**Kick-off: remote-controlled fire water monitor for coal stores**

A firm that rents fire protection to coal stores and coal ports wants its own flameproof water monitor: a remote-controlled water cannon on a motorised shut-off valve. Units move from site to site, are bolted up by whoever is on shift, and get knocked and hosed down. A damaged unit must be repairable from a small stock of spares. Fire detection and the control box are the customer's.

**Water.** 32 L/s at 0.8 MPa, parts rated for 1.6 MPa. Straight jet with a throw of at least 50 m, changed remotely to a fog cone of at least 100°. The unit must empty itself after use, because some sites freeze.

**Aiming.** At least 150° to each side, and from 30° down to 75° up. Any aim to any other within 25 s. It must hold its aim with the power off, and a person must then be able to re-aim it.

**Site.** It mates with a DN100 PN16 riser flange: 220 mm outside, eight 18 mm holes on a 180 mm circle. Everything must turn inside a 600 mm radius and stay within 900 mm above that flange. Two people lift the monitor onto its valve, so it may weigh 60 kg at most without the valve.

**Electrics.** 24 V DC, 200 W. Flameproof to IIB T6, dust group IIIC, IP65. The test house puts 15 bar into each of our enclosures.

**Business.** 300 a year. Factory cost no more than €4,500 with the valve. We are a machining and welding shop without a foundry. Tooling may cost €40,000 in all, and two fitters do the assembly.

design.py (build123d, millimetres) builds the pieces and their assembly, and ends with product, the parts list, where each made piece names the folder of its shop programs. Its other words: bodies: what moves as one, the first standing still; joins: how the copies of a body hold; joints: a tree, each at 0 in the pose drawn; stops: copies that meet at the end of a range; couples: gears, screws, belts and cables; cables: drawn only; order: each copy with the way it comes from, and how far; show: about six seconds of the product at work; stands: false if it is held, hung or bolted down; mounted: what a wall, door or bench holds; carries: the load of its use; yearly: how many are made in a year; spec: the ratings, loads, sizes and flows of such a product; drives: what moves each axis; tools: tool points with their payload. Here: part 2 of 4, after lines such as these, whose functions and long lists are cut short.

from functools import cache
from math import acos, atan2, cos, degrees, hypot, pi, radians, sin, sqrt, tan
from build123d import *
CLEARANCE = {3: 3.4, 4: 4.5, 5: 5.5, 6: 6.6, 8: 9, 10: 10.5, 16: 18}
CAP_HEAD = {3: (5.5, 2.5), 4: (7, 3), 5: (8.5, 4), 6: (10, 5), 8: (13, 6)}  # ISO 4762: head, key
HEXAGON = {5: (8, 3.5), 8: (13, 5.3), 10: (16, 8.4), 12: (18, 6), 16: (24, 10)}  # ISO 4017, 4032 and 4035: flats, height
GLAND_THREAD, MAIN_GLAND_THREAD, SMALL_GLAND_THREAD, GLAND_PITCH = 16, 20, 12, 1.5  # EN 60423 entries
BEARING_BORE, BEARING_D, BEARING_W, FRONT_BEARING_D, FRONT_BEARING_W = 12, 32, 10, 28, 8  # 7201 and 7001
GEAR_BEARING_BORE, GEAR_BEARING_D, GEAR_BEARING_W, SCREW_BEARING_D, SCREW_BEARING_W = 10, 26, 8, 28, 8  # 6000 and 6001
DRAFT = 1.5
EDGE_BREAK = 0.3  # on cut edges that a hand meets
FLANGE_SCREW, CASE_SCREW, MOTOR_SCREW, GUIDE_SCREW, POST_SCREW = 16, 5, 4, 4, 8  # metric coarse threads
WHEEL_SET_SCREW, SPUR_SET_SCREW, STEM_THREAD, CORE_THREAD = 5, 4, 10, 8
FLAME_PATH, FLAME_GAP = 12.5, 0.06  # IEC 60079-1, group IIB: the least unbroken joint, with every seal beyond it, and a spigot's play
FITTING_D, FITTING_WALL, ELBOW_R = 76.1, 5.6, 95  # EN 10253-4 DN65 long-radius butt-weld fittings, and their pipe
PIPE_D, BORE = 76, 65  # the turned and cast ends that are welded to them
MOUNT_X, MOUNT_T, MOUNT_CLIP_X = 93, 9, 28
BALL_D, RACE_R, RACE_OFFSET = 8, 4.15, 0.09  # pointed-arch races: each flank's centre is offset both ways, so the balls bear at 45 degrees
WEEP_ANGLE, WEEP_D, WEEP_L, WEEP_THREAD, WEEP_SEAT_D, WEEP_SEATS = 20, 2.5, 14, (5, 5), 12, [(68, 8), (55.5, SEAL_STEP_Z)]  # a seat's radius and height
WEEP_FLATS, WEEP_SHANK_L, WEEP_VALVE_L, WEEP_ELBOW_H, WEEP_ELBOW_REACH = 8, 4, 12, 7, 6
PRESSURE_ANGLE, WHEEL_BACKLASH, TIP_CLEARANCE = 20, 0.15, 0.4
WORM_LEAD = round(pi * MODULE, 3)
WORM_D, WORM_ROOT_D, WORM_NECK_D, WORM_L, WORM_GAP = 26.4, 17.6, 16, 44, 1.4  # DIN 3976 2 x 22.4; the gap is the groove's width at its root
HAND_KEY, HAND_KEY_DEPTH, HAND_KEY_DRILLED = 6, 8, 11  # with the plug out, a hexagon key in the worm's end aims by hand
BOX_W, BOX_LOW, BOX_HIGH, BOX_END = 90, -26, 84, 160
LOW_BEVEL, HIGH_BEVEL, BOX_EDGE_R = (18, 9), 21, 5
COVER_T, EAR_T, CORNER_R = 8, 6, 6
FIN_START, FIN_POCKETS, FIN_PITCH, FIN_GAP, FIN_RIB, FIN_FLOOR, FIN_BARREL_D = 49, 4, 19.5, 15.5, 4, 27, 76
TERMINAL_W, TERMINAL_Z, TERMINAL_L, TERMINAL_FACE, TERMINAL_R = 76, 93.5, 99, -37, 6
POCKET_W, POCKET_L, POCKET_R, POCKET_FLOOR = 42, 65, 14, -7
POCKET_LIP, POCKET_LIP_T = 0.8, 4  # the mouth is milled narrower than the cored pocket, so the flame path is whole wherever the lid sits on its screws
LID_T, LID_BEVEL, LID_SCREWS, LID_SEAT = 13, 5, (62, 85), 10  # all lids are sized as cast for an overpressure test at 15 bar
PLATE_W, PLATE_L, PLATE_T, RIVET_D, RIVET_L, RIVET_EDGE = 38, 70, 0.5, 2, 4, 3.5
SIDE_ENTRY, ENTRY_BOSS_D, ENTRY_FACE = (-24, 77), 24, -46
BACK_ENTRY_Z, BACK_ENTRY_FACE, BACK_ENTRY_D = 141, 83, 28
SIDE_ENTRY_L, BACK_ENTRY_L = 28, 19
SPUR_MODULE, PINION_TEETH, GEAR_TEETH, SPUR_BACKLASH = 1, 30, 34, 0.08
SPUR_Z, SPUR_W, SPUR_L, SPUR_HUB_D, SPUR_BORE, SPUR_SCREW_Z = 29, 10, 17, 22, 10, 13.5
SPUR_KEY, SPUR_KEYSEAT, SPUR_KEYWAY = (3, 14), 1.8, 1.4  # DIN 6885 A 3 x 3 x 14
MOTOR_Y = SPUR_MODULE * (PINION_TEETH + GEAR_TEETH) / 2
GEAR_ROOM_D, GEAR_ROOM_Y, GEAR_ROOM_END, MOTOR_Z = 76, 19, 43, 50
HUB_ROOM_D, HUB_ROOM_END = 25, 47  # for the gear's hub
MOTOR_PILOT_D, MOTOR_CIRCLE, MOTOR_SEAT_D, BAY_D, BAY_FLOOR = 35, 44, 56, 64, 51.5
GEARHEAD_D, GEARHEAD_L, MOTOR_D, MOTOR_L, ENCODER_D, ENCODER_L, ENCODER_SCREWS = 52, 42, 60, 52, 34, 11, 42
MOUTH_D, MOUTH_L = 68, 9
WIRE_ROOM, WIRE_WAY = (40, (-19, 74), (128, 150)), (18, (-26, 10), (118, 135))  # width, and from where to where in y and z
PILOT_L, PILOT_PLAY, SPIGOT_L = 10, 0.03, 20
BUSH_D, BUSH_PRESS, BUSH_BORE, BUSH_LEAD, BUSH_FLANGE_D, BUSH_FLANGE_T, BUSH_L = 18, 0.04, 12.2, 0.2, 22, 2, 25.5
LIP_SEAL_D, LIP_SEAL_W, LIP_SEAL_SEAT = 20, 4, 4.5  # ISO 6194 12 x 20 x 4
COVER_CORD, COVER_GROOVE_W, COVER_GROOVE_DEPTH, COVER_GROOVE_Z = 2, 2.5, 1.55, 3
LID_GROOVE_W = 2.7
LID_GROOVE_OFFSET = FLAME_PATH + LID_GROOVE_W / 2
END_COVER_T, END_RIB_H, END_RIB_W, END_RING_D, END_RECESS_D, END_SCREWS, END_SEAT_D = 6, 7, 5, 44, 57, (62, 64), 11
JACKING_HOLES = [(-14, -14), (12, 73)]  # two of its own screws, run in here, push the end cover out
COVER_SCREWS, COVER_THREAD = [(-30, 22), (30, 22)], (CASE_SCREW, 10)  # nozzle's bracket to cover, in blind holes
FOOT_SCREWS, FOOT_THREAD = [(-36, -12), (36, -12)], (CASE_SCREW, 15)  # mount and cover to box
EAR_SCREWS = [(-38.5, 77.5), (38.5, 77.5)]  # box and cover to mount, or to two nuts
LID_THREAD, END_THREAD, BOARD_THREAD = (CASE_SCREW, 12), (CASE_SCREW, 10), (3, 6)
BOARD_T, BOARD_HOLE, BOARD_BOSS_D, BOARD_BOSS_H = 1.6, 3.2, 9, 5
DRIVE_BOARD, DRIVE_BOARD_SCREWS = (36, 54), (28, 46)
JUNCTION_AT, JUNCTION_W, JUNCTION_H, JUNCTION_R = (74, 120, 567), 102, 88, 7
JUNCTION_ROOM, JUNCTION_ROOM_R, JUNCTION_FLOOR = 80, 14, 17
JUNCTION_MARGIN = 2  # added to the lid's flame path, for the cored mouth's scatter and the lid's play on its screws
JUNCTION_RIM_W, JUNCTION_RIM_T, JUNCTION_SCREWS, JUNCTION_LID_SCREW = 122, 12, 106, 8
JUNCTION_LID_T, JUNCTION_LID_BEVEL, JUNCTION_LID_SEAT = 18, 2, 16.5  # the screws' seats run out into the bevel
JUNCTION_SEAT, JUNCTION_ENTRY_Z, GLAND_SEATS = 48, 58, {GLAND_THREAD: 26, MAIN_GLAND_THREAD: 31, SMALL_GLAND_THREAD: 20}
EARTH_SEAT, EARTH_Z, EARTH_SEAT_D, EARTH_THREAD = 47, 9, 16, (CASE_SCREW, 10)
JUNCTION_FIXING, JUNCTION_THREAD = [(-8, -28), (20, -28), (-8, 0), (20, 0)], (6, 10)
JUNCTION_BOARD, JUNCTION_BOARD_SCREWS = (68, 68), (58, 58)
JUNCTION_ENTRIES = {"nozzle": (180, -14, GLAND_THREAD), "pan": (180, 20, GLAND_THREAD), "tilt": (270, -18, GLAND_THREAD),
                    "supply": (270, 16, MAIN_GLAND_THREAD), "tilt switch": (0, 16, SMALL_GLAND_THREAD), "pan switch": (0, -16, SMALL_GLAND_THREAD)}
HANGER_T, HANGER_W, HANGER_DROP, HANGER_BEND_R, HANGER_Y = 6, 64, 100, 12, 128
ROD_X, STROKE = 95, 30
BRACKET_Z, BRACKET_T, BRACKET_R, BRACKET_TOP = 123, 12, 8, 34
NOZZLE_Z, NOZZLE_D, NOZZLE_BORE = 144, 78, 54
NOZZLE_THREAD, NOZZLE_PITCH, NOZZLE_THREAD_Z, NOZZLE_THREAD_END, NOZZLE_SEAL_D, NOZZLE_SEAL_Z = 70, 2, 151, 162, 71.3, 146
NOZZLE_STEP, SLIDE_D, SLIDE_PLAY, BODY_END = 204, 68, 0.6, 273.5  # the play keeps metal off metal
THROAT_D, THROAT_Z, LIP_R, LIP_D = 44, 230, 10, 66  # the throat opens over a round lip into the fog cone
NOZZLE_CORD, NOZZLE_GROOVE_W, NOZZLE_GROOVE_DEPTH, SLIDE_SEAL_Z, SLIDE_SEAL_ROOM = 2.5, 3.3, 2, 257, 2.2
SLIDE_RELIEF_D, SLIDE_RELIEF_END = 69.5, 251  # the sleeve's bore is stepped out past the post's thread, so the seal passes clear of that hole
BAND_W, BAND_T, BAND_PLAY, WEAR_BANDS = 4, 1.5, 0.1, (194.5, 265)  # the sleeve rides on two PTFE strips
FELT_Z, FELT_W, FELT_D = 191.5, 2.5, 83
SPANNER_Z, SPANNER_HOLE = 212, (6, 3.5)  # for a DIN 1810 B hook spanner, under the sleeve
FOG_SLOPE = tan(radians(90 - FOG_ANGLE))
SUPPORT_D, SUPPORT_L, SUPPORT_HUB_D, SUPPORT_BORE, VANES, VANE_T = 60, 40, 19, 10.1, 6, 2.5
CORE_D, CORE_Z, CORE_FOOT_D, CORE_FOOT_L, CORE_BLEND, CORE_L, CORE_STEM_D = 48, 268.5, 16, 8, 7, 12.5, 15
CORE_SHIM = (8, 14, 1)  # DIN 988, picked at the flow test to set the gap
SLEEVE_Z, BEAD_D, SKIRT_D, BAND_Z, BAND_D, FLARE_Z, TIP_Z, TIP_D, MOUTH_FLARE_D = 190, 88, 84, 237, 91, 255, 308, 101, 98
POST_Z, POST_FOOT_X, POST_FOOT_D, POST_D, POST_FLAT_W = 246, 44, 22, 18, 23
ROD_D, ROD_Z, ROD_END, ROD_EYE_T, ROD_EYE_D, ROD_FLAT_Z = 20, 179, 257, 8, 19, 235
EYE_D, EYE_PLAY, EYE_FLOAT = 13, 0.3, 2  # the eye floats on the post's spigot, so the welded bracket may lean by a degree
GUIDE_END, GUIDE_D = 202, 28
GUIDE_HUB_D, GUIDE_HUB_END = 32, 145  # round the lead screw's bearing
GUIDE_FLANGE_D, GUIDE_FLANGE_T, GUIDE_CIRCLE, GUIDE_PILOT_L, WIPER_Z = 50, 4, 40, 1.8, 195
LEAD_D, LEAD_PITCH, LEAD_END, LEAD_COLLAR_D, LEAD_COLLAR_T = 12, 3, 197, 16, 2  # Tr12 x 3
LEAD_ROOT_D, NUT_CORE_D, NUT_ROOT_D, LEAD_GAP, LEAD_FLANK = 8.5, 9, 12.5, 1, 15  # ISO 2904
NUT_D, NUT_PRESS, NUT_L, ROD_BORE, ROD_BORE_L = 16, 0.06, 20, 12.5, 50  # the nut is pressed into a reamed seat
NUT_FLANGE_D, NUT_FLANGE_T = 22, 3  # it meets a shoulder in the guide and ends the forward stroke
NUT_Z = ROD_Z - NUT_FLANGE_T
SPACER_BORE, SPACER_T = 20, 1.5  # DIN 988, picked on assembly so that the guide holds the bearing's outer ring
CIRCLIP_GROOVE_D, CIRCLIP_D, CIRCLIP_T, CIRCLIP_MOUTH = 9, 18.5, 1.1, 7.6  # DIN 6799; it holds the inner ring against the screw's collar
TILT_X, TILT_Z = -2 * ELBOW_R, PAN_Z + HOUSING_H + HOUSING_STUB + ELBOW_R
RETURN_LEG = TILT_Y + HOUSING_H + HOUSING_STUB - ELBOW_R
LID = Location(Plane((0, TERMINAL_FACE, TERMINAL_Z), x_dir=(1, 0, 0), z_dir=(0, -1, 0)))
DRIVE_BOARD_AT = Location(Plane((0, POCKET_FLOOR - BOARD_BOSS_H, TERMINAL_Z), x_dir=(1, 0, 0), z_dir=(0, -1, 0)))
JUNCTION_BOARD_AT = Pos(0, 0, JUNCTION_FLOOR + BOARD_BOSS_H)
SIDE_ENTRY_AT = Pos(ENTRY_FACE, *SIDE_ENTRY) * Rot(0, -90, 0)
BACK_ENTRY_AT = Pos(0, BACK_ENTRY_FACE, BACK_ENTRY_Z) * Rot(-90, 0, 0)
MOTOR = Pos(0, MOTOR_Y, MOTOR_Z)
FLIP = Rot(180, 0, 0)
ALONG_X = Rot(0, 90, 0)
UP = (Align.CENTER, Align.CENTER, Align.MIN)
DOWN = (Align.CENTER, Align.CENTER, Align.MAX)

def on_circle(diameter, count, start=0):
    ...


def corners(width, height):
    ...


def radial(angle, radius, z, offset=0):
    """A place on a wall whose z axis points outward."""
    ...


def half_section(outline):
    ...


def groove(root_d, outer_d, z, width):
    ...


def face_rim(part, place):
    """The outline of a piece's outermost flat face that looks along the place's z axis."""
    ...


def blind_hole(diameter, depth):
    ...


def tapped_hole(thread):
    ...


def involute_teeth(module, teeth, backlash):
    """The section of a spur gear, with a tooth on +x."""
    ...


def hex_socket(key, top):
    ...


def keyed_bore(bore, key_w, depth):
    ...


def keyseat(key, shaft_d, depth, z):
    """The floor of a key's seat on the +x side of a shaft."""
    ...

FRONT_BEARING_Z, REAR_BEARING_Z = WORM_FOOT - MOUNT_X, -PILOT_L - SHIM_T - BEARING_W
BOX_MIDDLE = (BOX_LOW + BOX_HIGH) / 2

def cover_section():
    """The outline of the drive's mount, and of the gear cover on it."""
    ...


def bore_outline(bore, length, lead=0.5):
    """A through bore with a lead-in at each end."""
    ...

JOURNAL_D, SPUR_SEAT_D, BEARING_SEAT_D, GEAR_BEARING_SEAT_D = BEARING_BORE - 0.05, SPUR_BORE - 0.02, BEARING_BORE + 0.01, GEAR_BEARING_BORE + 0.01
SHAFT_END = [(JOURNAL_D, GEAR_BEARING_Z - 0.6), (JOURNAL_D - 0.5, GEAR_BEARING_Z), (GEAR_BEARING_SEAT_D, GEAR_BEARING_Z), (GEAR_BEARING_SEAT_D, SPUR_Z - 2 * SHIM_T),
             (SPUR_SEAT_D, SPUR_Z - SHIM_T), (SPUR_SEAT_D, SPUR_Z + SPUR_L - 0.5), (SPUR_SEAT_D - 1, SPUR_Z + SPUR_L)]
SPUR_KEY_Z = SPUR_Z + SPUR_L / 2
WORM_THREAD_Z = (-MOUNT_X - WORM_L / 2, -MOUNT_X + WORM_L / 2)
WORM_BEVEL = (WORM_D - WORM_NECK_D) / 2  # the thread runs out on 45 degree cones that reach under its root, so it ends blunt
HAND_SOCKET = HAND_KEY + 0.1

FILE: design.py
WORM_FRONT = [(BEARING_SEAT_D - 1, FRONT_BEARING_Z), (BEARING_SEAT_D, FRONT_BEARING_Z + 0.5), (BEARING_SEAT_D, FRONT_BEARING_Z + FRONT_BEARING_W),
              (WORM_NECK_D, FRONT_BEARING_Z + FRONT_BEARING_W), (WORM_NECK_D, WORM_THREAD_Z[0]), (WORM_D, WORM_THREAD_Z[0] + WORM_BEVEL)]
WORM_REAR = [(WORM_D, WORM_THREAD_Z[1] - WORM_BEVEL), (WORM_NECK_D, WORM_THREAD_Z[1]), (WORM_NECK_D, REAR_BEARING_Z),
             (BEARING_SEAT_D, REAR_BEARING_Z), (BEARING_SEAT_D, -PILOT_L - 0.5), (JOURNAL_D, -PILOT_L), *SHAFT_END]


def helical_groove(root_d, mouth_d, gap, lead, flank):
    """One right-handed turn of a groove that is `gap` wide at its root and starts on +y at z = 0."""
    root, mouth = root_d / 2, mouth_d / 2
    half = gap / 2 + abs(mouth - root) * tan(radians(flank))
    with BuildPart() as turn:
        with BuildLine():
            Helix(lead, lead, root)
        with BuildSketch(Plane.XZ):
            Polygon((root, -gap / 2), (mouth, -half), (mouth, half), (root, gap / 2), align=None)
        sweep(is_frenet=True)
    return turn.part.rotate(Axis.Z, 90)


def make_worm():
    turn = helical_groove(WORM_ROOT_D, WORM_D + 0.8, WORM_GAP, WORM_LEAD, PRESSURE_ANGLE)
    with BuildPart() as worm:
        revolve(half_section([(0, FRONT_BEARING_Z), *WORM_FRONT, *WORM_REAR, (0, SPUR_Z + SPUR_L)]))
        for k in range(-4, 4):
            with Locations((0, 0, k * WORM_LEAD - MOUNT_X)):
                add(turn, mode=Mode.SUBTRACT)
        extrude(keyseat(SPUR_KEY, SPUR_BORE, SPUR_KEYSEAT, SPUR_KEY_Z), 3, mode=Mode.SUBTRACT)
        with Locations(Pos(0, 0, FRONT_BEARING_Z) * FLIP):
            add(blind_hole(HAND_KEY, HAND_KEY_DRILLED), mode=Mode.SUBTRACT)
        extrude(hex_socket(HAND_SOCKET, FRONT_BEARING_Z), HAND_KEY_DEPTH, mode=Mode.SUBTRACT)
    return worm.part


# ================================================================ waterway
def elbow_path():
    with BuildLine(Plane.XZ) as path:
        RadiusArc((0, 0), (ELBOW_R, ELBOW_R), ELBOW_R)
    return path.wire()


def return_path():
    with BuildLine() as path:
        JernArc((0, 0), (0, 1), ELBOW_R, 180)
    return path.wire()


def pipe_along(path):
    with BuildPart() as pipe:
        with BuildSketch(Plane(path @ 0, z_dir=path % 0)):
            Circle(FITTING_D / 2)
            Circle(FITTING_D / 2 - FITTING_WALL, mode=Mode.SUBTRACT)
        sweep(path=path)
    return pipe.part


def make_elbow():
    return pipe_along(elbow_path())


def make_return_bend():
    return pipe_along(return_path())


def make_return_pipe():
    with BuildPart() as pipe:
        revolve(groove(FITTING_D - 2 * FITTING_WALL, FITTING_D, 0, RETURN_LEG))
    return pipe.part


# ================================================================ drives
END_HOLES = [(x, MOTOR_Y + y) for x, y in corners(*END_SCREWS)]
MOTOR_HOLES = [(x, MOTOR_Y + y) for x, y in on_circle(MOTOR_CIRCLE, 4, 45)]
BOX_JOINTS = [Pos(0, 0, COVER_T) * FLIP, Pos(0, 0, BOX_END), LID]  # the faces for gear cover, end cover and lid
LID_HOLES = corners(*LID_SCREWS)
POCKET_MOUTH = (POCKET_W - 2 * POCKET_LIP, POCKET_L - 2 * POCKET_LIP, POCKET_R - POCKET_LIP)
RIVET_HOLES = corners(PLATE_W - 2 * RIVET_EDGE, PLATE_L - 2 * RIVET_EDGE)


def box_corners(crease=0.0):
    """The eight-sided section of box and end cover. The crease is the draft on either side of the parting line."""
    side = [(BOX_W / 2 - LOW_BEVEL[0], BOX_LOW), (BOX_W / 2, BOX_LOW + LOW_BEVEL[1]), (BOX_W / 2, BOX_HIGH - HIGH_BEVEL), (BOX_W / 2 - HIGH_BEVEL, BOX_HIGH)]
    return [(0, BOX_LOW - crease), *side, (0, BOX_HIGH + crease), *[(-x, y) for x, y in reversed(side)]]


def box_section(crease=0.0):
    with BuildSketch() as section:
        Polygon(*box_corners(crease), align=None)
        fillet(section.vertices().filter_by(lambda v: abs(v.X) > 1), BOX_EDGE_R)
    return section.sketch


def fin_pockets():
    """The pockets of one side, between the fins and round the motor's barrel."""
    side = Plane.YZ.offset(BOX_W / 2)
    places = [FIN_START + FIN_GAP / 2 + k * FIN_PITCH for k in range(FIN_POCKETS)]
    with BuildPart() as pockets:
        with BuildSketch(side):
            with Locations(*[(0, z) for z in places]):
                RectangleRounded(MOTOR_Y - FIN_RIB / 2, FIN_GAP, 2.5, align=(Align.MIN, Align.CENTER))
        extrude(amount=FIN_FLOOR - BOX_W / 2, taper=DRAFT)
        with BuildSketch(side):
            with Locations(*[(MOTOR_Y + FIN_RIB / 2, z) for z in places]):
                RectangleRounded(BOX_HIGH - MOTOR_Y + 5, FIN_GAP, 2.5, align=(Align.MIN, Align.CENTER))
        extrude(amount=-BOX_W / 2, taper=DRAFT)
        with Locations((0, MOTOR_Y, 0)):
            Cylinder(FIN_BARREL_D / 2, BOX_END, align=UP, mode=Mode.SUBTRACT)
    return pockets.part


def terminal_block(face):
    """The raised terminal box, drafted both ways from the parting."""
    half, lean = TERMINAL_L / 2, TERMINAL_W / 2 * tan(radians(DRAFT))
    with BuildPart() as block:
        with BuildSketch(Plane(LID).offset(TERMINAL_FACE - face)) as outline:
            Polygon((0, -half - lean), (TERMINAL_W / 2, -half), (TERMINAL_W / 2, half), (0, half + lean), (-TERMINAL_W / 2, half), (-TERMINAL_W / 2, -half), align=None)
            fillet(outline.vertices().filter_by(lambda v: abs(v.X) > 1), TERMINAL_R)
        extrude(amount=face - BOX_LOW - LOW_BEVEL[1])
    return block.part


@cache
def box_casting(stock=0.0):
    """The box's outside, with that much stock on the faces that are milled."""
    pockets = fin_pockets()
    with BuildPart() as casting:
        extrude(Pos(0, 0, COVER_T - stock) * box_section(0.6), BOX_END - COVER_T + 2 * stock)
        extrude(Pos(0, 0, COVER_T - stock) * cover_section(), EAR_T + stock)
        add(terminal_block(TERMINAL_FACE - stock))
        with Locations(SIDE_ENTRY_AT * Pos(0, 0, stock)):
            Cone(ENTRY_BOSS_D / 2 + 0.3, ENTRY_BOSS_D / 2, 12 + stock, align=DOWN)
        add([pockets, pockets.mirror(Plane.YZ)], mode=Mode.SUBTRACT)
    return casting.part


@cache
def box_rooms():
    """What the core leaves: motor bay, wire room and terminal pocket with the board's bosses."""
    with BuildPart() as rooms:
        with BuildSketch(Plane(LID).offset(-POCKET_LIP_T)):
            RectangleRounded(POCKET_W, POCKET_L, POCKET_R)
        extrude(amount=TERMINAL_FACE + POCKET_LIP_T - POCKET_FLOOR)
        for width, (y0, y1), (z0, z1) in (WIRE_ROOM, WIRE_WAY):
            with BuildSketch(Plane.XY.offset(z0)):
                with Locations((0, y0)):
                    RectangleRounded(width, y1 - y0, 5, align=(Align.CENTER, Align.MIN))
            extrude(amount=z1 - z0)
        with Locations((0, MOTOR_Y, BAY_FLOOR)):
            Cylinder(BAY_D / 2, BOX_END - BAY_FLOOR, align=UP)
        with Locations(DRIVE_BOARD_AT), Locations(*corners(*DRIVE_BOARD_SCREWS)):
            Cylinder(BOARD_BOSS_D / 2, BOARD_BOSS_H, align=DOWN, mode=Mode.SUBTRACT)
    return rooms.part


def make_drive_box():
    with BuildPart() as box:
        add(box_casting())
        for joint in BOX_JOINTS:
            chamfer(face_rim(box.part, joint).edges(), EDGE_BREAK)
        add(box_rooms(), mode=Mode.SUBTRACT)
        with BuildSketch(Plane(LID)):
            RectangleRounded(*POCKET_MOUTH)
        extrude(amount=-POCKET_LIP_T, mode=Mode.SUBTRACT)
        with Locations((0, GEAR_ROOM_Y, COVER_T)):
            Cylinder(GEAR_ROOM_D / 2, GEAR_ROOM_END - COVER_T, align=UP, mode=Mode.SUBTRACT)
            Cone(GEAR_ROOM_D / 2 + 0.8, GEAR_ROOM_D / 2, 0.8, align=UP, mode=Mode.SUBTRACT)
        with Locations((0, 0, GEAR_ROOM_END)):
            Cylinder(HUB_ROOM_D / 2, HUB_ROOM_END - GEAR_ROOM_END, align=UP, mode=Mode.SUBTRACT)
        with Locations(MOTOR):
            Cylinder(MOTOR_SEAT_D / 2, BAY_FLOOR - MOTOR_Z, align=UP, mode=Mode.SUBTRACT)
            Cylinder(MOTOR_PILOT_D / 2, MOTOR_Z - GEAR_ROOM_END, align=DOWN, mode=Mode.SUBTRACT)
        with Locations(*[(x, y, MOTOR_Z) for x, y in MOTOR_HOLES]):
            Cylinder(CLEARANCE[MOTOR_SCREW] / 2, MOTOR_Z - GEAR_ROOM_END, align=DOWN, mode=Mode.SUBTRACT)
        with Locations((0, MOTOR_Y, BOX_END)):
            Cylinder(MOUTH_D / 2, MOUTH_L, align=DOWN, mode=Mode.SUBTRACT)
            Cone(MOUTH_D / 2, MOUTH_D / 2 + 0.8, 0.8, align=DOWN, mode=Mode.SUBTRACT)
        with Locations(*[(x, y, COVER_T) for x, y in EAR_SCREWS]):
            Cylinder(CLEARANCE[CASE_SCREW] / 2, EAR_T, align=UP, mode=Mode.SUBTRACT)
        with Locations(*[Pos(x, y, COVER_T) * FLIP for x, y in FOOT_SCREWS]):
            add(tapped_hole(FOOT_THREAD), mode=Mode.SUBTRACT)
        with Locations(*[Pos(x, y, BOX_END) for x, y in END_HOLES]):
            add(tapped_hole(END_THREAD), mode=Mode.SUBTRACT)
        with Locations(*[LID * Pos(x, y) for x, y in LID_HOLES]):
            add(tapped_hole(LID_THREAD), mode=Mode.SUBTRACT)
        with Locations(DRIVE_BOARD_AT), Locations(*corners(*DRIVE_BOARD_SCREWS)):
            add(tapped_hole(BOARD_THREAD), mode=Mode.SUBTRACT)
        with Locations(BACK_ENTRY_AT):
            Cylinder(BACK_ENTRY_D / 2, 3, align=UP, mode=Mode.SUBTRACT)
            Cylinder(GLAND_THREAD / 2, BACK_ENTRY_L, align=DOWN, mode=Mode.SUBTRACT)
        with Locations(SIDE_ENTRY_AT):
            Cylinder(GLAND_THREAD / 2, SIDE_ENTRY_L, align=DOWN, mode=Mode.SUBTRACT)
    return box.part


def spigot_outline(bore, length, play=FLAME_GAP):
    """A cover's spigot, from its shoulder: flame gap, O-ring groove and lead-in. The flame path runs from the groove, round the shoulder, to the rim."""
    d, root = bore - play, bore - 2 * COVER_GROOVE_DEPTH
    return [(d, 0), (d, length - COVER_GROOVE_Z - COVER_GROOVE_W + 1), (root, length - COVER_GROOVE_Z - COVER_GROOVE_W + 1), (root, length - COVER_GROOVE_Z + 1),
            (d, length - COVER_GROOVE_Z + 1), (d, length - 0.5), (d - 1, length)]


def spigot_seal_z(length):
    return length - COVER_GROOVE_Z + 1 - COVER_GROOVE_W / 2


COVER_TOP = COVER_T + SPIGOT_L
BUSH_TOP = LIP_SEAL_SEAT - PILOT_L + BUSH_L
GEAR_BEARING_DEPTH = COVER_TOP - BUSH_TOP + BUSH_FLANGE_T  # the bush's flange lies on the floor of the bearing's seat


def make_gear_cover():
    with BuildPart() as cover:
        extrude(cover_section(), COVER_T, taper=DRAFT)
        with Locations((0, GEAR_ROOM_Y, COVER_T)):
            add(revolve(half_section([(0, 0), *spigot_outline(GEAR_ROOM_D, SPIGOT_L), (0, SPIGOT_L)]), mode=Mode.PRIVATE))
        with Locations(FLIP):
            add(revolve(half_section([(0, 0), *spigot_outline(BEARING_D, PILOT_L, PILOT_PLAY), (0, PILOT_L)]), mode=Mode.PRIVATE))
        with Locations((0, 0, COVER_TOP)):
            CounterBoreHole(BUSH_D / 2, GEAR_BEARING_D / 2, GEAR_BEARING_DEPTH)
            Cone(GEAR_BEARING_D / 2, GEAR_BEARING_D / 2 + 0.4, 0.4, align=DOWN, mode=Mode.SUBTRACT)
        with Locations((0, 0, -PILOT_L)):
            Cylinder(LIP_SEAL_D / 2, LIP_SEAL_SEAT, align=UP, mode=Mode.SUBTRACT)
            Cone(LIP_SEAL_D / 2 + 0.4, LIP_SEAL_D / 2, 0.4, align=UP, mode=Mode.SUBTRACT)
        with Locations(*[Pos(x, y) * FLIP for x, y in COVER_SCREWS]):
            add(tapped_hole(COVER_THREAD), mode=Mode.SUBTRACT)
        with Locations(*FOOT_SCREWS, *EAR_SCREWS):
            Hole(CLEARANCE[CASE_SCREW] / 2)
    return cover.part


BUSH_OUTLINE = [(BUSH_FLANGE_D, 0), (BUSH_FLANGE_D, BUSH_FLANGE_T), (BUSH_D + BUSH_PRESS, BUSH_FLANGE_T), (BUSH_D + BUSH_PRESS, BUSH_L - 1), (BUSH_D - 0.5, BUSH_L)]


def make_shaft_bush():
    with BuildPart() as bush:
        revolve(half_section([*BUSH_OUTLINE, *reversed(bore_outline(BUSH_BORE, BUSH_L, BUSH_LEAD))]))
    return bush.part


def spur_gear(teeth):
    with BuildPart() as gear:
        extrude(involute_teeth(SPUR_MODULE, teeth, SPUR_BACKLASH), SPUR_W)
        Cylinder(SPUR_HUB_D / 2, SPUR_L, align=UP)
        revolve(half_section([(0, 0), *bore_outline(SPUR_BORE, SPUR_L, 0.3), (0, SPUR_L)]), mode=Mode.SUBTRACT)
        extrude(keyed_bore(SPUR_BORE - 1, SPUR_KEY[0], SPUR_KEYWAY + 0.5), SPUR_L, mode=Mode.SUBTRACT)
        with Locations(SPUR_SCREW):
            Cylinder(SPUR_SET_SCREW / 2, SPUR_HUB_D / 2, align=DOWN, mode=Mode.SUBTRACT)
    return gear.part


SPUR_SCREW = radial(90, SPUR_HUB_D / 2, SPUR_SCREW_Z)


def make_pinion():
    return spur_gear(PINION_TEETH)


def make_gear():
    return spur_gear(GEAR_TEETH)


END_SPIGOT_L = MOUTH_L - 0.5


@cache
def end_cover_blank():
    """A plate with a raised rim, a ring and crossed ribs; the screws' heads sink between them."""
    with BuildPart() as blank:
        extrude(box_section(), END_COVER_T + END_RIB_H, taper=DRAFT)
        with BuildSketch(Plane.XY.offset(END_COVER_T + END_RIB_H)) as pocket:
            Polygon(*box_corners(), align=None)
            offset(amount=-END_RIB_W, kind=Kind.INTERSECTION)
            fillet(pocket.vertices().filter_by(lambda v: abs(v.X) > 1), BOX_EDGE_R)
        extrude(amount=-END_RIB_H, taper=2 * DRAFT, mode=Mode.SUBTRACT)
        with BuildSketch(Plane.XY.offset(END_COVER_T)):
            with Locations((0, MOTOR_Y)):
                Circle(END_RING_D / 2)
                RectangleRounded(BOX_W - 4, END_RIB_W, 2)
            with Locations((0, BOX_MIDDLE)):
                RectangleRounded(END_RIB_W, BOX_HIGH - BOX_LOW - 4, 2)
        extrude(amount=END_RIB_H, taper=2 * DRAFT)
        with Locations((0, MOTOR_Y, END_COVER_T)):
            Cone(END_RING_D / 2 - END_RIB_W - 0.5, END_RING_D / 2 - END_RIB_W, END_RIB_H, align=UP, mode=Mode.SUBTRACT)
    return blank.part


END_RECESS = [(0, 0), (END_RECESS_D - 1, 0), (END_RECESS_D, -END_SPIGOT_L), (0, -END_SPIGOT_L)]


def make_end_cover():
    with BuildPart() as cover:
        add(end_cover_blank())
        with Locations(Pos(0, MOTOR_Y) * FLIP):
            add(revolve(half_section([(0, 0), *spigot_outline(MOUTH_D, END_SPIGOT_L), (0, END_SPIGOT_L)]), mode=Mode.PRIVATE))
        with Locations((0, MOTOR_Y)):
            add(revolve(half_section(END_RECESS), mode=Mode.PRIVATE), mode=Mode.SUBTRACT)
        with Locations(*[(x, y, END_COVER_T + END_RIB_H) for x, y in END_HOLES]):  # the heads bear on spot faces, level with the plate
            CounterBoreHole(CLEARANCE[CASE_SCREW] / 2, END_SEAT_D / 2, END_RIB_H)
        with Locations(*JACKING_HOLES):
            Hole(CASE_SCREW / 2)
    return cover.part


def lid_blank(width, length, radius, thickness, bevel):
    with BuildPart() as blank:
        with BuildSketch():
            RectangleRounded(width, length, radius)
        extrude(amount=thickness, taper=DRAFT)
        chamfer(blank.edges().group_by(Axis.Z)[-1], bevel)
    return blank.part


def lid_groove_line(width, length, radius):
    """The middle of the O-ring's groove round an opening: width, length, corner radius."""
    return width + 2 * LID_GROOVE_OFFSET, length + 2 * LID_GROOVE_OFFSET, radius + LID_GROOVE_OFFSET


def lid(outside, opening, screws, size, seat):
    """The screws of that size stand on ears that are `seat` thick."""
    width, length, radius = lid_groove_line(*opening)
    notch = 2 * size
    with BuildPart() as plate:
        add(lid_blank(*outside))
        chamfer(face_rim(plate.part, FLIP).edges(), EDGE_BREAK)
        with BuildSketch():
            RectangleRounded(width + LID_GROOVE_W, length + LID_GROOVE_W, radius + LID_GROOVE_W / 2)
            RectangleRounded(width - LID_GROOVE_W, length - LID_GROOVE_W, radius - LID_GROOVE_W / 2, mode=Mode.SUBTRACT)
        extrude(amount=COVER_GROOVE_DEPTH, mode=Mode.SUBTRACT)
        with BuildSketch(Plane.XY.offset(seat)):  # the screws' seats, open to the corners
            with Locations(*corners(screws[0] + notch, screws[1] + notch)):
                RectangleRounded(2 * notch, 2 * notch, notch / 2)
        extrude(amount=outside[3], mode=Mode.SUBTRACT)
        with Locations(*corners(*screws)):
            Hole(CLEARANCE[size] / 2)
    return plate.part


TERMINAL_LID = (TERMINAL_W, TERMINAL_L, TERMINAL_R, LID_T, LID_BEVEL), (POCKET_W, POCKET_L, POCKET_R), LID_SCREWS, CASE_SCREW, LID_SEAT
JUNCTION_OPENING = (JUNCTION_ROOM + 2 * JUNCTION_MARGIN, JUNCTION_ROOM + 2 * JUNCTION_MARGIN, JUNCTION_ROOM_R + JUNCTION_MARGIN)

JUNCTION_LID = ((JUNCTION_RIM_W, JUNCTION_RIM_W, JUNCTION_R, JUNCTION_LID_T, JUNCTION_LID_BEVEL), JUNCTION_OPENING,
                (JUNCTION_SCREWS, JUNCTION_SCREWS), JUNCTION_LID_SCREW, JUNCTION_LID_SEAT)


def make_terminal_lid():
    with BuildPart() as cover:
        add(lid(*TERMINAL_LID))
        with Locations(*[(x, y, LID_T) for x, y in RIVET_HOLES]):
            add(blind_hole(RIVET_D, RIVET_L), mode=Mode.SUBTRACT)
    return cover.part


PLATE_R, PLATE_HOLE = 2, 2.4


def make_rating_plate():
    with BuildPart() as plate:
        with BuildSketch():
            RectangleRounded(PLATE_W, PLATE_L, PLATE_R)
            with Locations(*RIVET_HOLES):
                Circle(PLATE_HOLE / 2, mode=Mode.SUBTRACT)
        extrude(amount=PLATE_T)
    return plate.part


BOARD_R = 3


def bare_board(size, screws):
    with BuildPart() as board:
        with BuildSketch():
            RectangleRounded(*size, BOARD_R)
            with Locations(*corners(*screws)):
                Circle(BOARD_HOLE / 2, mode=Mode.SUBTRACT)
        extrude(amount=BOARD_T)
    return board.part


def make_drive_board():
    return bare_board(DRIVE_BOARD, DRIVE_BOARD_SCREWS)


MOTOR_END, MOTOR_THREAD = GEARHEAD_L + MOTOR_L, (MOTOR_SCREW, 10)
ENCODER_HOLES = [(-ENCODER_SCREWS / 2, 0), (ENCODER_SCREWS / 2, 0)]


def make_gearmotor_case():
    """About the middle of its mounting face, the shaft toward -z."""
    with BuildPart() as case:
        revolve(half_section([(SPUR_BORE + 0.06, -3), (MOTOR_PILOT_D - 1, -3), (MOTOR_PILOT_D - 0.04, -2.5), (MOTOR_PILOT_D - 0.04, 0), (GEARHEAD_D - 1, 0), (GEARHEAD_D, 0.5),
                              (GEARHEAD_D, GEARHEAD_L), (MOTOR_D - 2, GEARHEAD_L), (MOTOR_D, GEARHEAD_L + 1), (MOTOR_D, MOTOR_END - 2), (MOTOR_D - 4, MOTOR_END),
                              (0, MOTOR_END), (0, 25), (SPUR_BORE + 0.06, 25)]))
        with Locations(*[Pos(x, y) * FLIP for x, y in on_circle(MOTOR_CIRCLE, 4, 45)]):
            add(tapped_hole(MOTOR_THREAD), mode=Mode.SUBTRACT)
        with Locations(*[(x, y, MOTOR_END) for x, y in ENCODER_HOLES]):
            add(tapped_hole(BOARD_THREAD), mode=Mode.SUBTRACT)
    return case.part


def make_gearmotor_shaft():
    with BuildPart() as shaft:
        with Locations((0, 0, SPUR_Z - MOTOR_Z)):
            Cylinder(SPUR_SEAT_D / 2, MOTOR_Z - SPUR_Z + 24.9, align=UP)
        chamfer(shaft.edges().group_by(Axis.Z)[0], 0.5)
        extrude(keyseat((SPUR_KEY[0] - 0.04, SPUR_KEY[1]), SPUR_BORE, SPUR_KEYSEAT, SPUR_KEY_Z - MOTOR_Z), SPUR_KEY[0])
    return shaft.part


def make_encoder():
    with BuildPart() as encoder:
        with BuildSketch():
            SlotCenterToCenter(ENCODER_SCREWS, 9)
            with Locations(*ENCODER_HOLES):
                Circle(CLEARANCE[3] / 2, mode=Mode.SUBTRACT)
        extrude(amount=1.5)
        Cylinder(ENCODER_D / 2, ENCODER_L, align=UP)
    return encoder.part


# ================================================================ junction box
JUNCTION_HOLES = {name: radial(angle, JUNCTION_SEAT, JUNCTION_ENTRY_Z, offset) for name, (angle, offset, _) in JUNCTION_ENTRIES.items()}
JUNCTION_LID_HOLES = corners(JUNCTION_SCREWS, JUNCTION_SCREWS)
EARTH_AT = radial(JUNCTION_ENTRIES["supply"][0], EARTH_SEAT, EARTH_Z, JUNCTION_ENTRIES["supply"][1])


def junction_walls():
    with BuildPart() as walls:
        for width, height in ((JUNCTION_W, JUNCTION_H), (JUNCTION_RIM_W, JUNCTION_RIM_T)):
            with BuildSketch(Plane.XY.offset(JUNCTION_H)):
                RectangleRounded(width, width, JUNCTION_R)
            extrude(amount=-height, taper=DRAFT)
    return walls.part


def junction_room():
    with BuildPart() as room:
        with BuildSketch(Plane.XY.offset(JUNCTION_H)):
            RectangleRounded(JUNCTION_ROOM, JUNCTION_ROOM, JUNCTION_ROOM_R)
        extrude(amount=JUNCTION_FLOOR - JUNCTION_H, taper=DRAFT)
        fillet(room.edges().group_by(Axis.Z)[0], 3)
        with Locations(JUNCTION_BOARD_AT), Locations(*corners(*JUNCTION_BOARD_SCREWS)):
            Cone(BOARD_BOSS_D / 2 + 0.3, BOARD_BOSS_D / 2, BOARD_BOSS_H, align=DOWN, mode=Mode.SUBTRACT)
    return room.part


def make_junction_box():
    with BuildPart() as box:
        add(junction_walls())
        add(junction_room(), mode=Mode.SUBTRACT)
        for name, (_, _, size) in JUNCTION_ENTRIES.items():
            with Locations(JUNCTION_HOLES[name]):
                Cylinder(GLAND_SEATS[size] / 2, 3, align=UP, mode=Mode.SUBTRACT)
                Cylinder(size / 2, 16, align=DOWN, mode=Mode.SUBTRACT)
        with Locations(EARTH_AT):
            Cylinder(EARTH_SEAT_D / 2, 3, align=UP, mode=Mode.SUBTRACT)
            add(tapped_hole(EARTH_THREAD), mode=Mode.SUBTRACT)
        with Locations(*[(x, y, JUNCTION_H) for x, y in JUNCTION_LID_HOLES]):
            Cylinder(JUNCTION_LID_SCREW / 2, JUNCTION_RIM_T, align=DOWN, mode=Mode.SUBTRACT)
        with Locations(JUNCTION_BOARD_AT), Locations(*corners(*JUNCTION_BOARD_SCREWS)):
            add(tapped_hole(BOARD_THREAD), mode=Mode.SUBTRACT)
        with Locations(*[Pos(x, y) * FLIP for x, y in JUNCTION_FIXING]):
            add(tapped_hole(JUNCTION_THREAD), mode=Mode.SUBTRACT)
    return box.part


def make_junction_lid():
    return lid(*JUNCTION_LID)


def make_junction_board():
    return bare_board(JUNCTION_BOARD, JUNCTION_BOARD_SCREWS)


# The hanger lies about the outer corner of its bend: one leg reaches along -x to the pipe, the other hangs down behind the box.
HANGER_AT = Pos(JUNCTION_AT[0], HANGER_Y, TILT_Z + HANGER_T / 2)
HANGER_REACH = JUNCTION_AT[0] - FITTING_D / 2
HANGER_HOLES = [(JUNCTION_AT[1] + u - HANGER_Y, JUNCTION_AT[2] + v - TILT_Z - HANGER_T / 2) for u, v in JUNCTION_FIXING]


def make_junction_hanger():
    with BuildPart() as hanger:
        with BuildSketch(Plane.XZ) as section:
            Polygon((0, 0), (-HANGER_REACH, 0), (-HANGER_REACH, -HANGER_T), (-HANGER_T, -HANGER_T), (-HANGER_T, -HANGER_DROP), (0, -HANGER_DROP), align=None)
            fillet(section.vertices().sort_by_distance((0, 0, 0))[0], HANGER_BEND_R + HANGER_T)
            fillet(section.vertices().sort_by_distance((-HANGER_T, -HANGER_T, 0))[0], HANGER_BEND_R)
        extrude(amount=HANGER_W / 2, both=True)
        fillet(hanger.edges().filter_by(Axis.X).group_by(Axis.Z)[0], CORNER_R)
        with Locations(*[Pos(0, y, z) * ALONG_X for y, z in HANGER_HOLES]):
            Cylinder(CLEARANCE[6] / 2, HANGER_T, align=DOWN, mode=Mode.SUBTRACT)
    return hanger.part


# ================================================================ nozzle
NOZZLE_SEAL_ROOT_D, NOZZLE_LAND_D = NOZZLE_SEAL_D - 2 * NOZZLE_GROOVE_DEPTH, NOZZLE_SEAL_D - 0.1  # the land centres the body and backs the seal
GUIDE_Z = BRACKET_Z + BRACKET_T  # the bracket is welded against a shoulder here
ADAPTOR_REAR = [(PIPE_D, ELBOW_R), (PIPE_D, GUIDE_Z), (NOZZLE_D - 2 * EDGE_BREAK, GUIDE_Z), (NOZZLE_D, GUIDE_Z + EDGE_BREAK)]
ADAPTOR_NOSE = [(NOZZLE_D, NOZZLE_Z - EDGE_BREAK), (NOZZLE_D - 2 * EDGE_BREAK, NOZZLE_Z), (NOZZLE_LAND_D, NOZZLE_Z), (NOZZLE_LAND_D, NOZZLE_SEAL_Z + 1),
                (NOZZLE_THREAD, NOZZLE_SEAL_Z + 2), (NOZZLE_THREAD, NOZZLE_THREAD_END - 1.5), (NOZZLE_THREAD - 3, NOZZLE_THREAD_END)]
ADAPTOR_BORE = [(NOZZLE_BORE, NOZZLE_THREAD_END), (NOZZLE_BORE, NOZZLE_Z), (BORE, ELBOW_R + 15), (BORE, ELBOW_R)]


def make_nozzle_adaptor():
    with BuildPart() as adaptor:
        revolve(half_section(ADAPTOR_REAR + ADAPTOR_NOSE + ADAPTOR_BORE))
        revolve(groove(NOZZLE_SEAL_ROOT_D, PIPE_D, NOZZLE_SEAL_Z, NOZZLE_GROOVE_W), mode=Mode.SUBTRACT)
    return adaptor.part


GUIDE_HOLES = on_circle(GUIDE_CIRCLE, 4, 45)
SADDLE_D, SADDLE_LOW, SADDLE_HIGH = PIPE_D + 0.2, BOX_LOW, 26


def bracket_outline():
    """In the drive's own frame: the mount's outline, drawn out to a saddle on the adaptor."""
    with BuildSketch() as outline:
        Polygon((-BOX_W / 2, BOX_LOW), (ROD_X - 10, SADDLE_LOW), (ROD_X - 10, SADDLE_HIGH), (BOX_W / 2 + 15, SADDLE_HIGH), (BOX_W / 2, BRACKET_TOP), (-BOX_W / 2, BRACKET_TOP), align=None)
        fillet(outline.vertices().group_by(Axis.X)[0], BRACKET_R)
        with Locations((ROD_X, 0)):
            Circle(SADDLE_D / 2, mode=Mode.SUBTRACT)
    return outline.sketch


def make_drive_bracket():
    with BuildPart() as bracket:
        extrude(bracket_outline(), -BRACKET_T)
        Hole(BEARING_D / 2)
        Cone(BEARING_D / 2, BEARING_D / 2 + 0.5, 0.5, align=DOWN, mode=Mode.SUBTRACT)
        with Locations(*COVER_SCREWS, *FOOT_SCREWS):
            Hole(CLEARANCE[CASE_SCREW] / 2)
        with Locations(*GUIDE_HOLES):
            Hole(GUIDE_SCREW / 2)
    return bracket.part


BODY_Z, SUPPORT_END = NOZZLE_Z + 0.3, NOZZLE_THREAD_END + SUPPORT_L
LIP_Z = round(BODY_END - (LIP_D - THROAT_D) / 2 * FOG_SLOPE, 1)  # where throat and cone would meet
BODY_SLIDE_D, SKIRT_BORE = SLIDE_D - SLIDE_PLAY, NOZZLE_D + SLIDE_PLAY
BODY_OUTLINE = [(NOZZLE_D - 1, BODY_Z), (NOZZLE_D, BODY_Z + 0.5), (NOZZLE_D, NOZZLE_STEP - 1), (NOZZLE_D - 2, NOZZLE_STEP), (BODY_SLIDE_D, NOZZLE_STEP),
                (BODY_SLIDE_D, BODY_END - 1), (BODY_SLIDE_D - 0.6, BODY_END)]
BODY_LIP = [(LIP_D, BODY_END), (THROAT_D, LIP_Z)]
BODY_BORE = [(NOZZLE_SEAL_D + 1, BODY_Z), (NOZZLE_SEAL_D, BODY_Z + 0.8), (NOZZLE_SEAL_D, NOZZLE_THREAD_Z), (NOZZLE_THREAD, NOZZLE_THREAD_Z), (NOZZLE_THREAD, NOZZLE_THREAD_END + 5),
             (SUPPORT_D + 1.3, NOZZLE_THREAD_END + 5), (SUPPORT_D + 0.3, NOZZLE_THREAD_END + 5.5), (SUPPORT_D + 0.3, SUPPORT_END), (NOZZLE_BORE, SUPPORT_END),
             (THROAT_D, THROAT_Z)]
BAND_SEATS = [bore - BAND_PLAY - 2 * BAND_T for bore in (SKIRT_BORE, SLIDE_D)]
BODY_GROOVES = [*[(root_d, z, BAND_W + 0.15) for root_d, z in zip(BAND_SEATS, WEAR_BANDS)], (SLIDE_D - 2 * SLIDE_SEAL_ROOM, SLIDE_SEAL_Z, NOZZLE_GROOVE_W)]
SPANNER_HOLES = [radial(angle, BODY_SLIDE_D / 2, SPANNER_Z) for angle in (90, 270)]


def make_nozzle_body():
    with BuildPart() as body:
        revolve(half_section([*BODY_OUTLINE, *BODY_LIP, *reversed(BODY_BORE)]))
        fillet(body.edges().filter_by(GeomType.CIRCLE).filter_by_position(Axis.Z, LIP_Z - 0.01, LIP_Z + 0.01), LIP_R)
        for root_d, z, width in BODY_GROOVES:
            revolve(groove(root_d, SKIRT_BORE, z, width), mode=Mode.SUBTRACT)
        with Locations(*SPANNER_HOLES):
            add(blind_hole(*SPANNER_HOLE), mode=Mode.SUBTRACT)
    return body.part


def support_section(bore=SUPPORT_BORE):
    with BuildSketch() as section:
        Circle(SUPPORT_D / 2)
        Circle(NOZZLE_BORE / 2, mode=Mode.SUBTRACT)
        Circle(SUPPORT_HUB_D / 2)
        with PolarLocations((NOZZLE_BORE + 1) / 4, VANES):
            Rectangle((NOZZLE_BORE + 1) / 2, VANE_T)
        fillet(section.vertices().filter_by(lambda v: v.X ** 2 + v.Y ** 2 < (SUPPORT_D / 2 - 1) ** 2), 1.5)
        Circle(bore / 2, mode=Mode.SUBTRACT)
    return section.sketch


def make_core_support():
    """Its vanes also straighten the flow."""
    with BuildPart() as support:
        extrude(support_section(), SUPPORT_L)
    return support.part


STEM_FOOT, STEM_TIP = NOZZLE_THREAD_END - 12, CORE_Z + CORE_L + 9
STEM_REAR = [(STEM_THREAD - 2, STEM_FOOT), (STEM_THREAD, STEM_FOOT + 1), (STEM_THREAD, SUPPORT_END), (CORE_STEM_D, SUPPORT_END)]
CORE_SHIM_Z = CORE_Z - CORE_SHIM[2]
STEM_FRONT = [(CORE_STEM_D, CORE_SHIM_Z), (CORE_THREAD, CORE_SHIM_Z), (CORE_THREAD, STEM_TIP - 1), (CORE_THREAD - 2, STEM_TIP)]


def make_core_stem():
    with BuildPart() as stem:
        revolve(half_section([(0, STEM_FOOT), *STEM_REAR, *STEM_FRONT, (0, STEM_TIP)]))
    return stem.part


CORE_OUTLINE = [(CORE_FOOT_D, 0), (CORE_FOOT_D, CORE_FOOT_L), (CORE_D, CORE_FOOT_L), (CORE_D, CORE_L - 1), (CORE_D - 2, CORE_L)]
CORE_BORE = 8.1


def make_core():
    """Its hollow back turns the water outward, and the sheet breaks off clean at its rim."""
    with BuildPart() as core:
        revolve(half_section([*CORE_OUTLINE, *reversed(bore_outline(CORE_BORE, CORE_L))]))
        fillet(core.edges().filter_by(GeomType.CIRCLE).group_by(Axis.Z)[2].sort_by(SortBy.RADIUS)[0], CORE_BLEND)
    return core.part


SLEEVE_OUTLINE = [(BEAD_D - 2, SLEEVE_Z), (BEAD_D, SLEEVE_Z + 1), (BEAD_D, SLEEVE_Z + 4), (SKIRT_D, SLEEVE_Z + 7), (SKIRT_D, BAND_Z - 4), (BAND_D, BAND_Z), (BAND_D, FLARE_Z),
                  (TIP_D, TIP_Z - 0.7), (TIP_D - 1.4, TIP_Z)]
SLEEVE_MOUTH = [(MOUTH_FLARE_D, TIP_Z), (SLIDE_D, round(TIP_Z - (MOUTH_FLARE_D - SLIDE_D) / 2 * FOG_SLOPE, 1))]
SLEEVE_BORE = [(SKIRT_BORE + 1, SLEEVE_Z), (SKIRT_BORE, SLEEVE_Z + 0.5), (SKIRT_BORE, NOZZLE_STEP + STROKE), (SLIDE_RELIEF_D, NOZZLE_STEP + STROKE),
               (SLIDE_RELIEF_D, SLIDE_RELIEF_END), (SLIDE_D, SLIDE_RELIEF_END + 2)]
POST_AT = radial(0, POST_FOOT_X, POST_Z)


def make_pattern_sleeve():
    with BuildPart() as sleeve:
        revolve(half_section([*SLEEVE_OUTLINE, *SLEEVE_MOUTH, *reversed(SLEEVE_BORE)]))
        revolve(groove(NOZZLE_D, FELT_D, FELT_Z, FELT_W), mode=Mode.SUBTRACT)
        with Locations(POST_AT):
            Box(POST_FLAT_W, TIP_D, 5, align=UP, mode=Mode.SUBTRACT)
            Cylinder(POST_SCREW / 2, 12, align=DOWN, mode=Mode.SUBTRACT)
    return sleeve.part


POST_SHOULDER, POST_L = [ROD_X - POST_FOOT_X + side * (ROD_EYE_T / 2 + EYE_FLOAT) for side in (-1, 1)]
POST_SPIGOT_D = EYE_D - EYE_PLAY
POST_OUTLINE = [(POST_FOOT_D - 1, 0), (POST_FOOT_D, 0.5), (POST_FOOT_D, 8), (POST_D, 20), (POST_D, POST_SHOULDER - 0.5), (POST_D - 1, POST_SHOULDER),
                (POST_SPIGOT_D, POST_SHOULDER), (POST_SPIGOT_D, POST_L - 0.3), (POST_SPIGOT_D - 0.6, POST_L)]
POST_BORE = 8.2


def make_post():
    with BuildPart() as post:
        revolve(half_section([*POST_OUTLINE, (POST_BORE, POST_L), (POST_BORE, 0)]))
    return post.part


ROD_SLIDE_D = ROD_D - 0.12
ROD_OUTLINE = [(ROD_SLIDE_D - 1, ROD_Z), (ROD_SLIDE_D, ROD_Z + 1.5), (ROD_SLIDE_D, ROD_FLAT_Z - 2), (ROD_EYE_D, ROD_FLAT_Z), (ROD_EYE_D, ROD_END - 1.5), (ROD_EYE_D - 3, ROD_END)]
ROD_SOCKET = [(NUT_D + 0.6, ROD_Z), (NUT_D, ROD_Z + 0.3), (NUT_D, ROD_Z + NUT_L), (ROD_BORE, ROD_Z + NUT_L)]


def make_push_rod():
    with BuildPart() as rod:
        revolve(half_section([(0, ROD_Z + NUT_L), *reversed(ROD_SOCKET), *ROD_OUTLINE, (0, ROD_END)]))
        with Locations(Pos(0, 0, ROD_Z) * FLIP):
            add(blind_hole(ROD_BORE, ROD_BORE_L), mode=Mode.SUBTRACT)
        with Locations(*[(side * (ROD_EYE_T + ROD_D) / 2, 0, ROD_FLAT_Z) for side in (-1, 1)]):
            Box(ROD_D, ROD_D, ROD_END - ROD_FLAT_Z, align=UP, mode=Mode.SUBTRACT)
        with Locations(Pos(0, 0, POST_Z) * ALONG_X):
            Hole(EYE_D / 2)
    return rod.part


NUT_OUTLINE = [(NUT_FLANGE_D, 0), (NUT_FLANGE_D, NUT_FLANGE_T), (NUT_D + NUT_PRESS, NUT_FLANGE_T), (NUT_D + NUT_PRESS, NUT_L - 1.5), (NUT_D - 0.8, NUT_L)]
NUT_BORE = bore_outline(NUT_CORE_D, NUT_L, 1.9)
LEAD_GROOVE_Z = BRACKET_Z - NUT_Z  # the screw's groove starts a turn at the nut's foot, and the nut's lies half a pitch on
NUT_GROOVE_Z = LEAD_PITCH / 2


def make_rod_nut():
    turn = helical_groove(NUT_ROOT_D, NUT_CORE_D - 0.6, LEAD_GAP, LEAD_PITCH, LEAD_FLANK)
    with BuildPart() as nut:
        revolve(half_section([*NUT_OUTLINE, *reversed(NUT_BORE)]))
        for k in range(-2, NUT_L // LEAD_PITCH + 1):
            with Locations((0, 0, NUT_GROOVE_Z + k * LEAD_PITCH)):
                add(turn, mode=Mode.SUBTRACT)
    return nut.part


SCREW_BEARING_Z = -PILOT_L - SPACER_T - SCREW_BEARING_W
LEAD_COLLAR_Z = SCREW_BEARING_Z - LEAD_COLLAR_T
LEAD_TIP, LEAD_RELIEF = BRACKET_Z - LEAD_END, (8.2, -27, 5)  # relief: diameter, place, width
LEAD_RUN_OUT = [(LEAD_D, LEAD_RELIEF[1] - (LEAD_D - LEAD_RELIEF[0]) / 2), LEAD_RELIEF[:2]]  # a 45 degree cone into the relief, so the thread ends blunt
CIRCLIP_GROOVE = (CIRCLIP_GROOVE_D, SCREW_BEARING_Z + SCREW_BEARING_W, CIRCLIP_T + 0.05)
LEAD_FRONT = [(LEAD_D - 4, LEAD_TIP), (LEAD_D, LEAD_TIP + 2), (LEAD_D, LEAD_COLLAR_Z), (LEAD_COLLAR_D, LEAD_COLLAR_Z)]
LEAD_REAR = [(LEAD_COLLAR_D, SCREW_BEARING_Z), (BEARING_SEAT_D, SCREW_BEARING_Z), (BEARING_SEAT_D, CIRCLIP_GROOVE[1]), (JOURNAL_D, CIRCLIP_GROOVE[1] + 1), *SHAFT_END]


def make_lead_screw():
    turn = helical_groove(LEAD_ROOT_D, LEAD_D + 0.6, LEAD_GAP, LEAD_PITCH, LEAD_FLANK)
    with BuildPart() as screw:
        revolve(half_section([(0, LEAD_TIP), *LEAD_FRONT, *LEAD_REAR, (0, SPUR_Z + SPUR_L)]))
        for root_d, z, width in (LEAD_RELIEF, CIRCLIP_GROOVE):
            revolve(groove(root_d, LEAD_COLLAR_D, z, width), mode=Mode.SUBTRACT)
        revolve(half_section([*LEAD_RUN_OUT, (LEAD_D, LEAD_RELIEF[1])]), mode=Mode.SUBTRACT)
        for k in range((LEAD_TIP - LEAD_GROOVE_Z) // LEAD_PITCH - 1, (LEAD_RELIEF[1] - LEAD_GROOVE_Z) // LEAD_PITCH + 1):
            with Locations((0, 0, LEAD_GROOVE_Z + k * LEAD_PITCH)):
                add(turn, mode=Mode.SUBTRACT)
        extrude(keyseat(SPUR_KEY, SPUR_BORE, SPUR_KEYSEAT, SPUR_KEY_Z), 3, mode=Mode.SUBTRACT)
    return screw.part


PILOT_D, GUIDE_SEAT_D = BEARING_D - 0.04, SCREW_BEARING_D + 0.04  # both leave room for the anodising
GUIDE_SEAT_END = BRACKET_Z - SCREW_BEARING_Z
GUIDE_REAR = [(PILOT_D - 0.6, GUIDE_Z - GUIDE_PILOT_L), (PILOT_D, GUIDE_Z - GUIDE_PILOT_L + 0.3), (PILOT_D, GUIDE_Z), (GUIDE_FLANGE_D, GUIDE_Z)]
GUIDE_FRONT = [(GUIDE_FLANGE_D, GUIDE_Z + GUIDE_FLANGE_T - 0.5), (GUIDE_FLANGE_D - 1, GUIDE_Z + GUIDE_FLANGE_T), (GUIDE_HUB_D, GUIDE_Z + GUIDE_FLANGE_T),
               (GUIDE_HUB_D, GUIDE_HUB_END), (GUIDE_D, GUIDE_HUB_END + 2), (GUIDE_D, GUIDE_END - 1), (GUIDE_D - 2, GUIDE_END)]
GUIDE_BORE = [(GUIDE_SEAT_D, GUIDE_Z - GUIDE_PILOT_L), (GUIDE_SEAT_D, GUIDE_SEAT_END), (NUT_FLANGE_D + 0.4, GUIDE_SEAT_END), (NUT_FLANGE_D + 0.4, ROD_Z),
              (ROD_D, ROD_Z), (ROD_D, GUIDE_END - 0.5), (ROD_D + 1, GUIDE_END)]
WIPER_GROOVE_D = ROD_D + 2 * COVER_GROOVE_DEPTH + 0.2


def make_rod_guide():
    with BuildPart() as guide:
        revolve(half_section([*GUIDE_REAR, *GUIDE_FRONT, *reversed(GUIDE_BORE)]))
        revolve(groove(ROD_D - 1, WIPER_GROOVE_D, WIPER_Z, COVER_GROOVE_W), mode=Mode.SUBTRACT)
        with Locations(*[(x, y, GUIDE_Z) for x, y in GUIDE_HOLES]):
            Cylinder(CLEARANCE[GUIDE_SCREW] / 2, GUIDE_FLANGE_T, align=UP, mode=Mode.SUBTRACT)
    return guide.part


# ================================================================ bought parts
def hexagon(flats, height):
    """A hexagon with turned-off corners, standing on z = 0."""
    corner = flats / cos(radians(30))
    bevel = (corner - flats) * 0.4
    with BuildPart() as prism:
        with BuildSketch():
            RegularPolygon(corner / 2, 6)
        extrude(amount=height)
        revolve(half_section([(0, 0), (flats, 0), (corner + 0.1, bevel), (corner + 0.1, height - bevel), (flats, height), (0, height)]), mode=Mode.INTERSECT)
    return prism.part


def shank(d, length):
    tip = min(0.12 * d, 0.6)
    return half_section([(0, 0), (d, 0), (d, tip - length), (d - 2 * tip, -length), (0, -length)])


@cache
def make_cap_screw(d, length):
    head, key = CAP_HEAD[d]
    with BuildPart() as screw:
        revolve(half_section([(0, 0), (head, 0), (head, 0.9 * d), (head - 0.16 * d, d), (0, d)]))
        revolve(shank(d, length))
        extrude(hex_socket(key, d), -0.55 * d, mode=Mode.SUBTRACT)
    return screw.part


@cache
def make_hex_bolt(d, length):
    with BuildPart() as bolt:
        add(hexagon(*HEXAGON[d]))
        revolve(shank(d, length))
    return bolt.part


@cache
def make_stud(d, length):
    with BuildPart() as stud:
        revolve(shank(d, length))
    return stud.part


@cache
def make_set_screw(d, length, key=None):
    with BuildPart() as screw:
        revolve(shank(d, length))
        extrude(hex_socket(key or d / 2, 0), -0.39 * length, mode=Mode.SUBTRACT)
    return screw.part


@cache
def make_nut(d, height):
    with BuildPart() as nut:
        add(hexagon(HEXAGON[d][0], height))
        Hole(d / 2)
    return nut.part


def make_cap_nut():
    with BuildPart() as nut:
        add(hexagon(HEXAGON[8][0], 6.4))
        Cylinder(6.15, 9.85, align=UP)
        with Locations((0, 0, 9.85)):
            Sphere(6.15)
        Cylinder(4, 9.6, align=UP, mode=Mode.SUBTRACT)
    return nut.part


@cache
def make_ring(bore, outside, height):
    """A washer, or one ring of a ball bearing."""
    with BuildPart() as ring:
        revolve(groove(bore, outside, 0, height))
    return ring.part


@cache
def make_o_ring(bore, cord):
    with BuildPart() as ring:
        Torus((bore + cord) / 2, cord / 2)
    return ring.part


def make_lid_ring(opening):
    """An O-ring as it lies in a lid's groove."""
    with BuildSketch() as line:
        RectangleRounded(*lid_groove_line(*opening))
    path = line.wire()
    with BuildPart() as ring:
        with BuildSketch(Plane(path @ 0, z_dir=path % 0)):
            Circle(COVER_CORD / 2)
        sweep(path=path)
    return ring.part


def make_ball():
    with BuildPart() as ball:
        Sphere(BALL_D / 2)
    return ball.part


def make_circlip():
    with BuildPart() as clip:
        with BuildSketch():
            Circle(CIRCLIP_D / 2)
            Circle(CIRCLIP_GROOVE_D / 2, mode=Mode.SUBTRACT)
            Rectangle(CIRCLIP_D, CIRCLIP_MOUTH, align=(Align.MIN, Align.CENTER), mode=Mode.SUBTRACT)
        extrude(amount=CIRCLIP_T)
    return clip.part


def make_weep_valve():
    """A rubber duckbill in a hexagon body lets water out and nothing in; its inside is left undrawn."""
    with BuildPart() as valve:
        revolve(shank(WEEP_THREAD[0], WEEP_SHANK_L))
        Cylinder(WEEP_FLATS / 2 - 0.1, WEEP_VALVE_L, align=UP)
        with Locations((0, 0, WEEP_VALVE_L / 2)):
            add(hexagon(WEEP_FLATS, 4))
        with Locations((0, 0, WEEP_VALVE_L)):
            Hole(WEEP_THREAD[0] / 2, 3)
    return valve.part


WEEP_OUTLET = Pos(WEEP_ELBOW_REACH, 0, WEEP_ELBOW_H) * ALONG_X
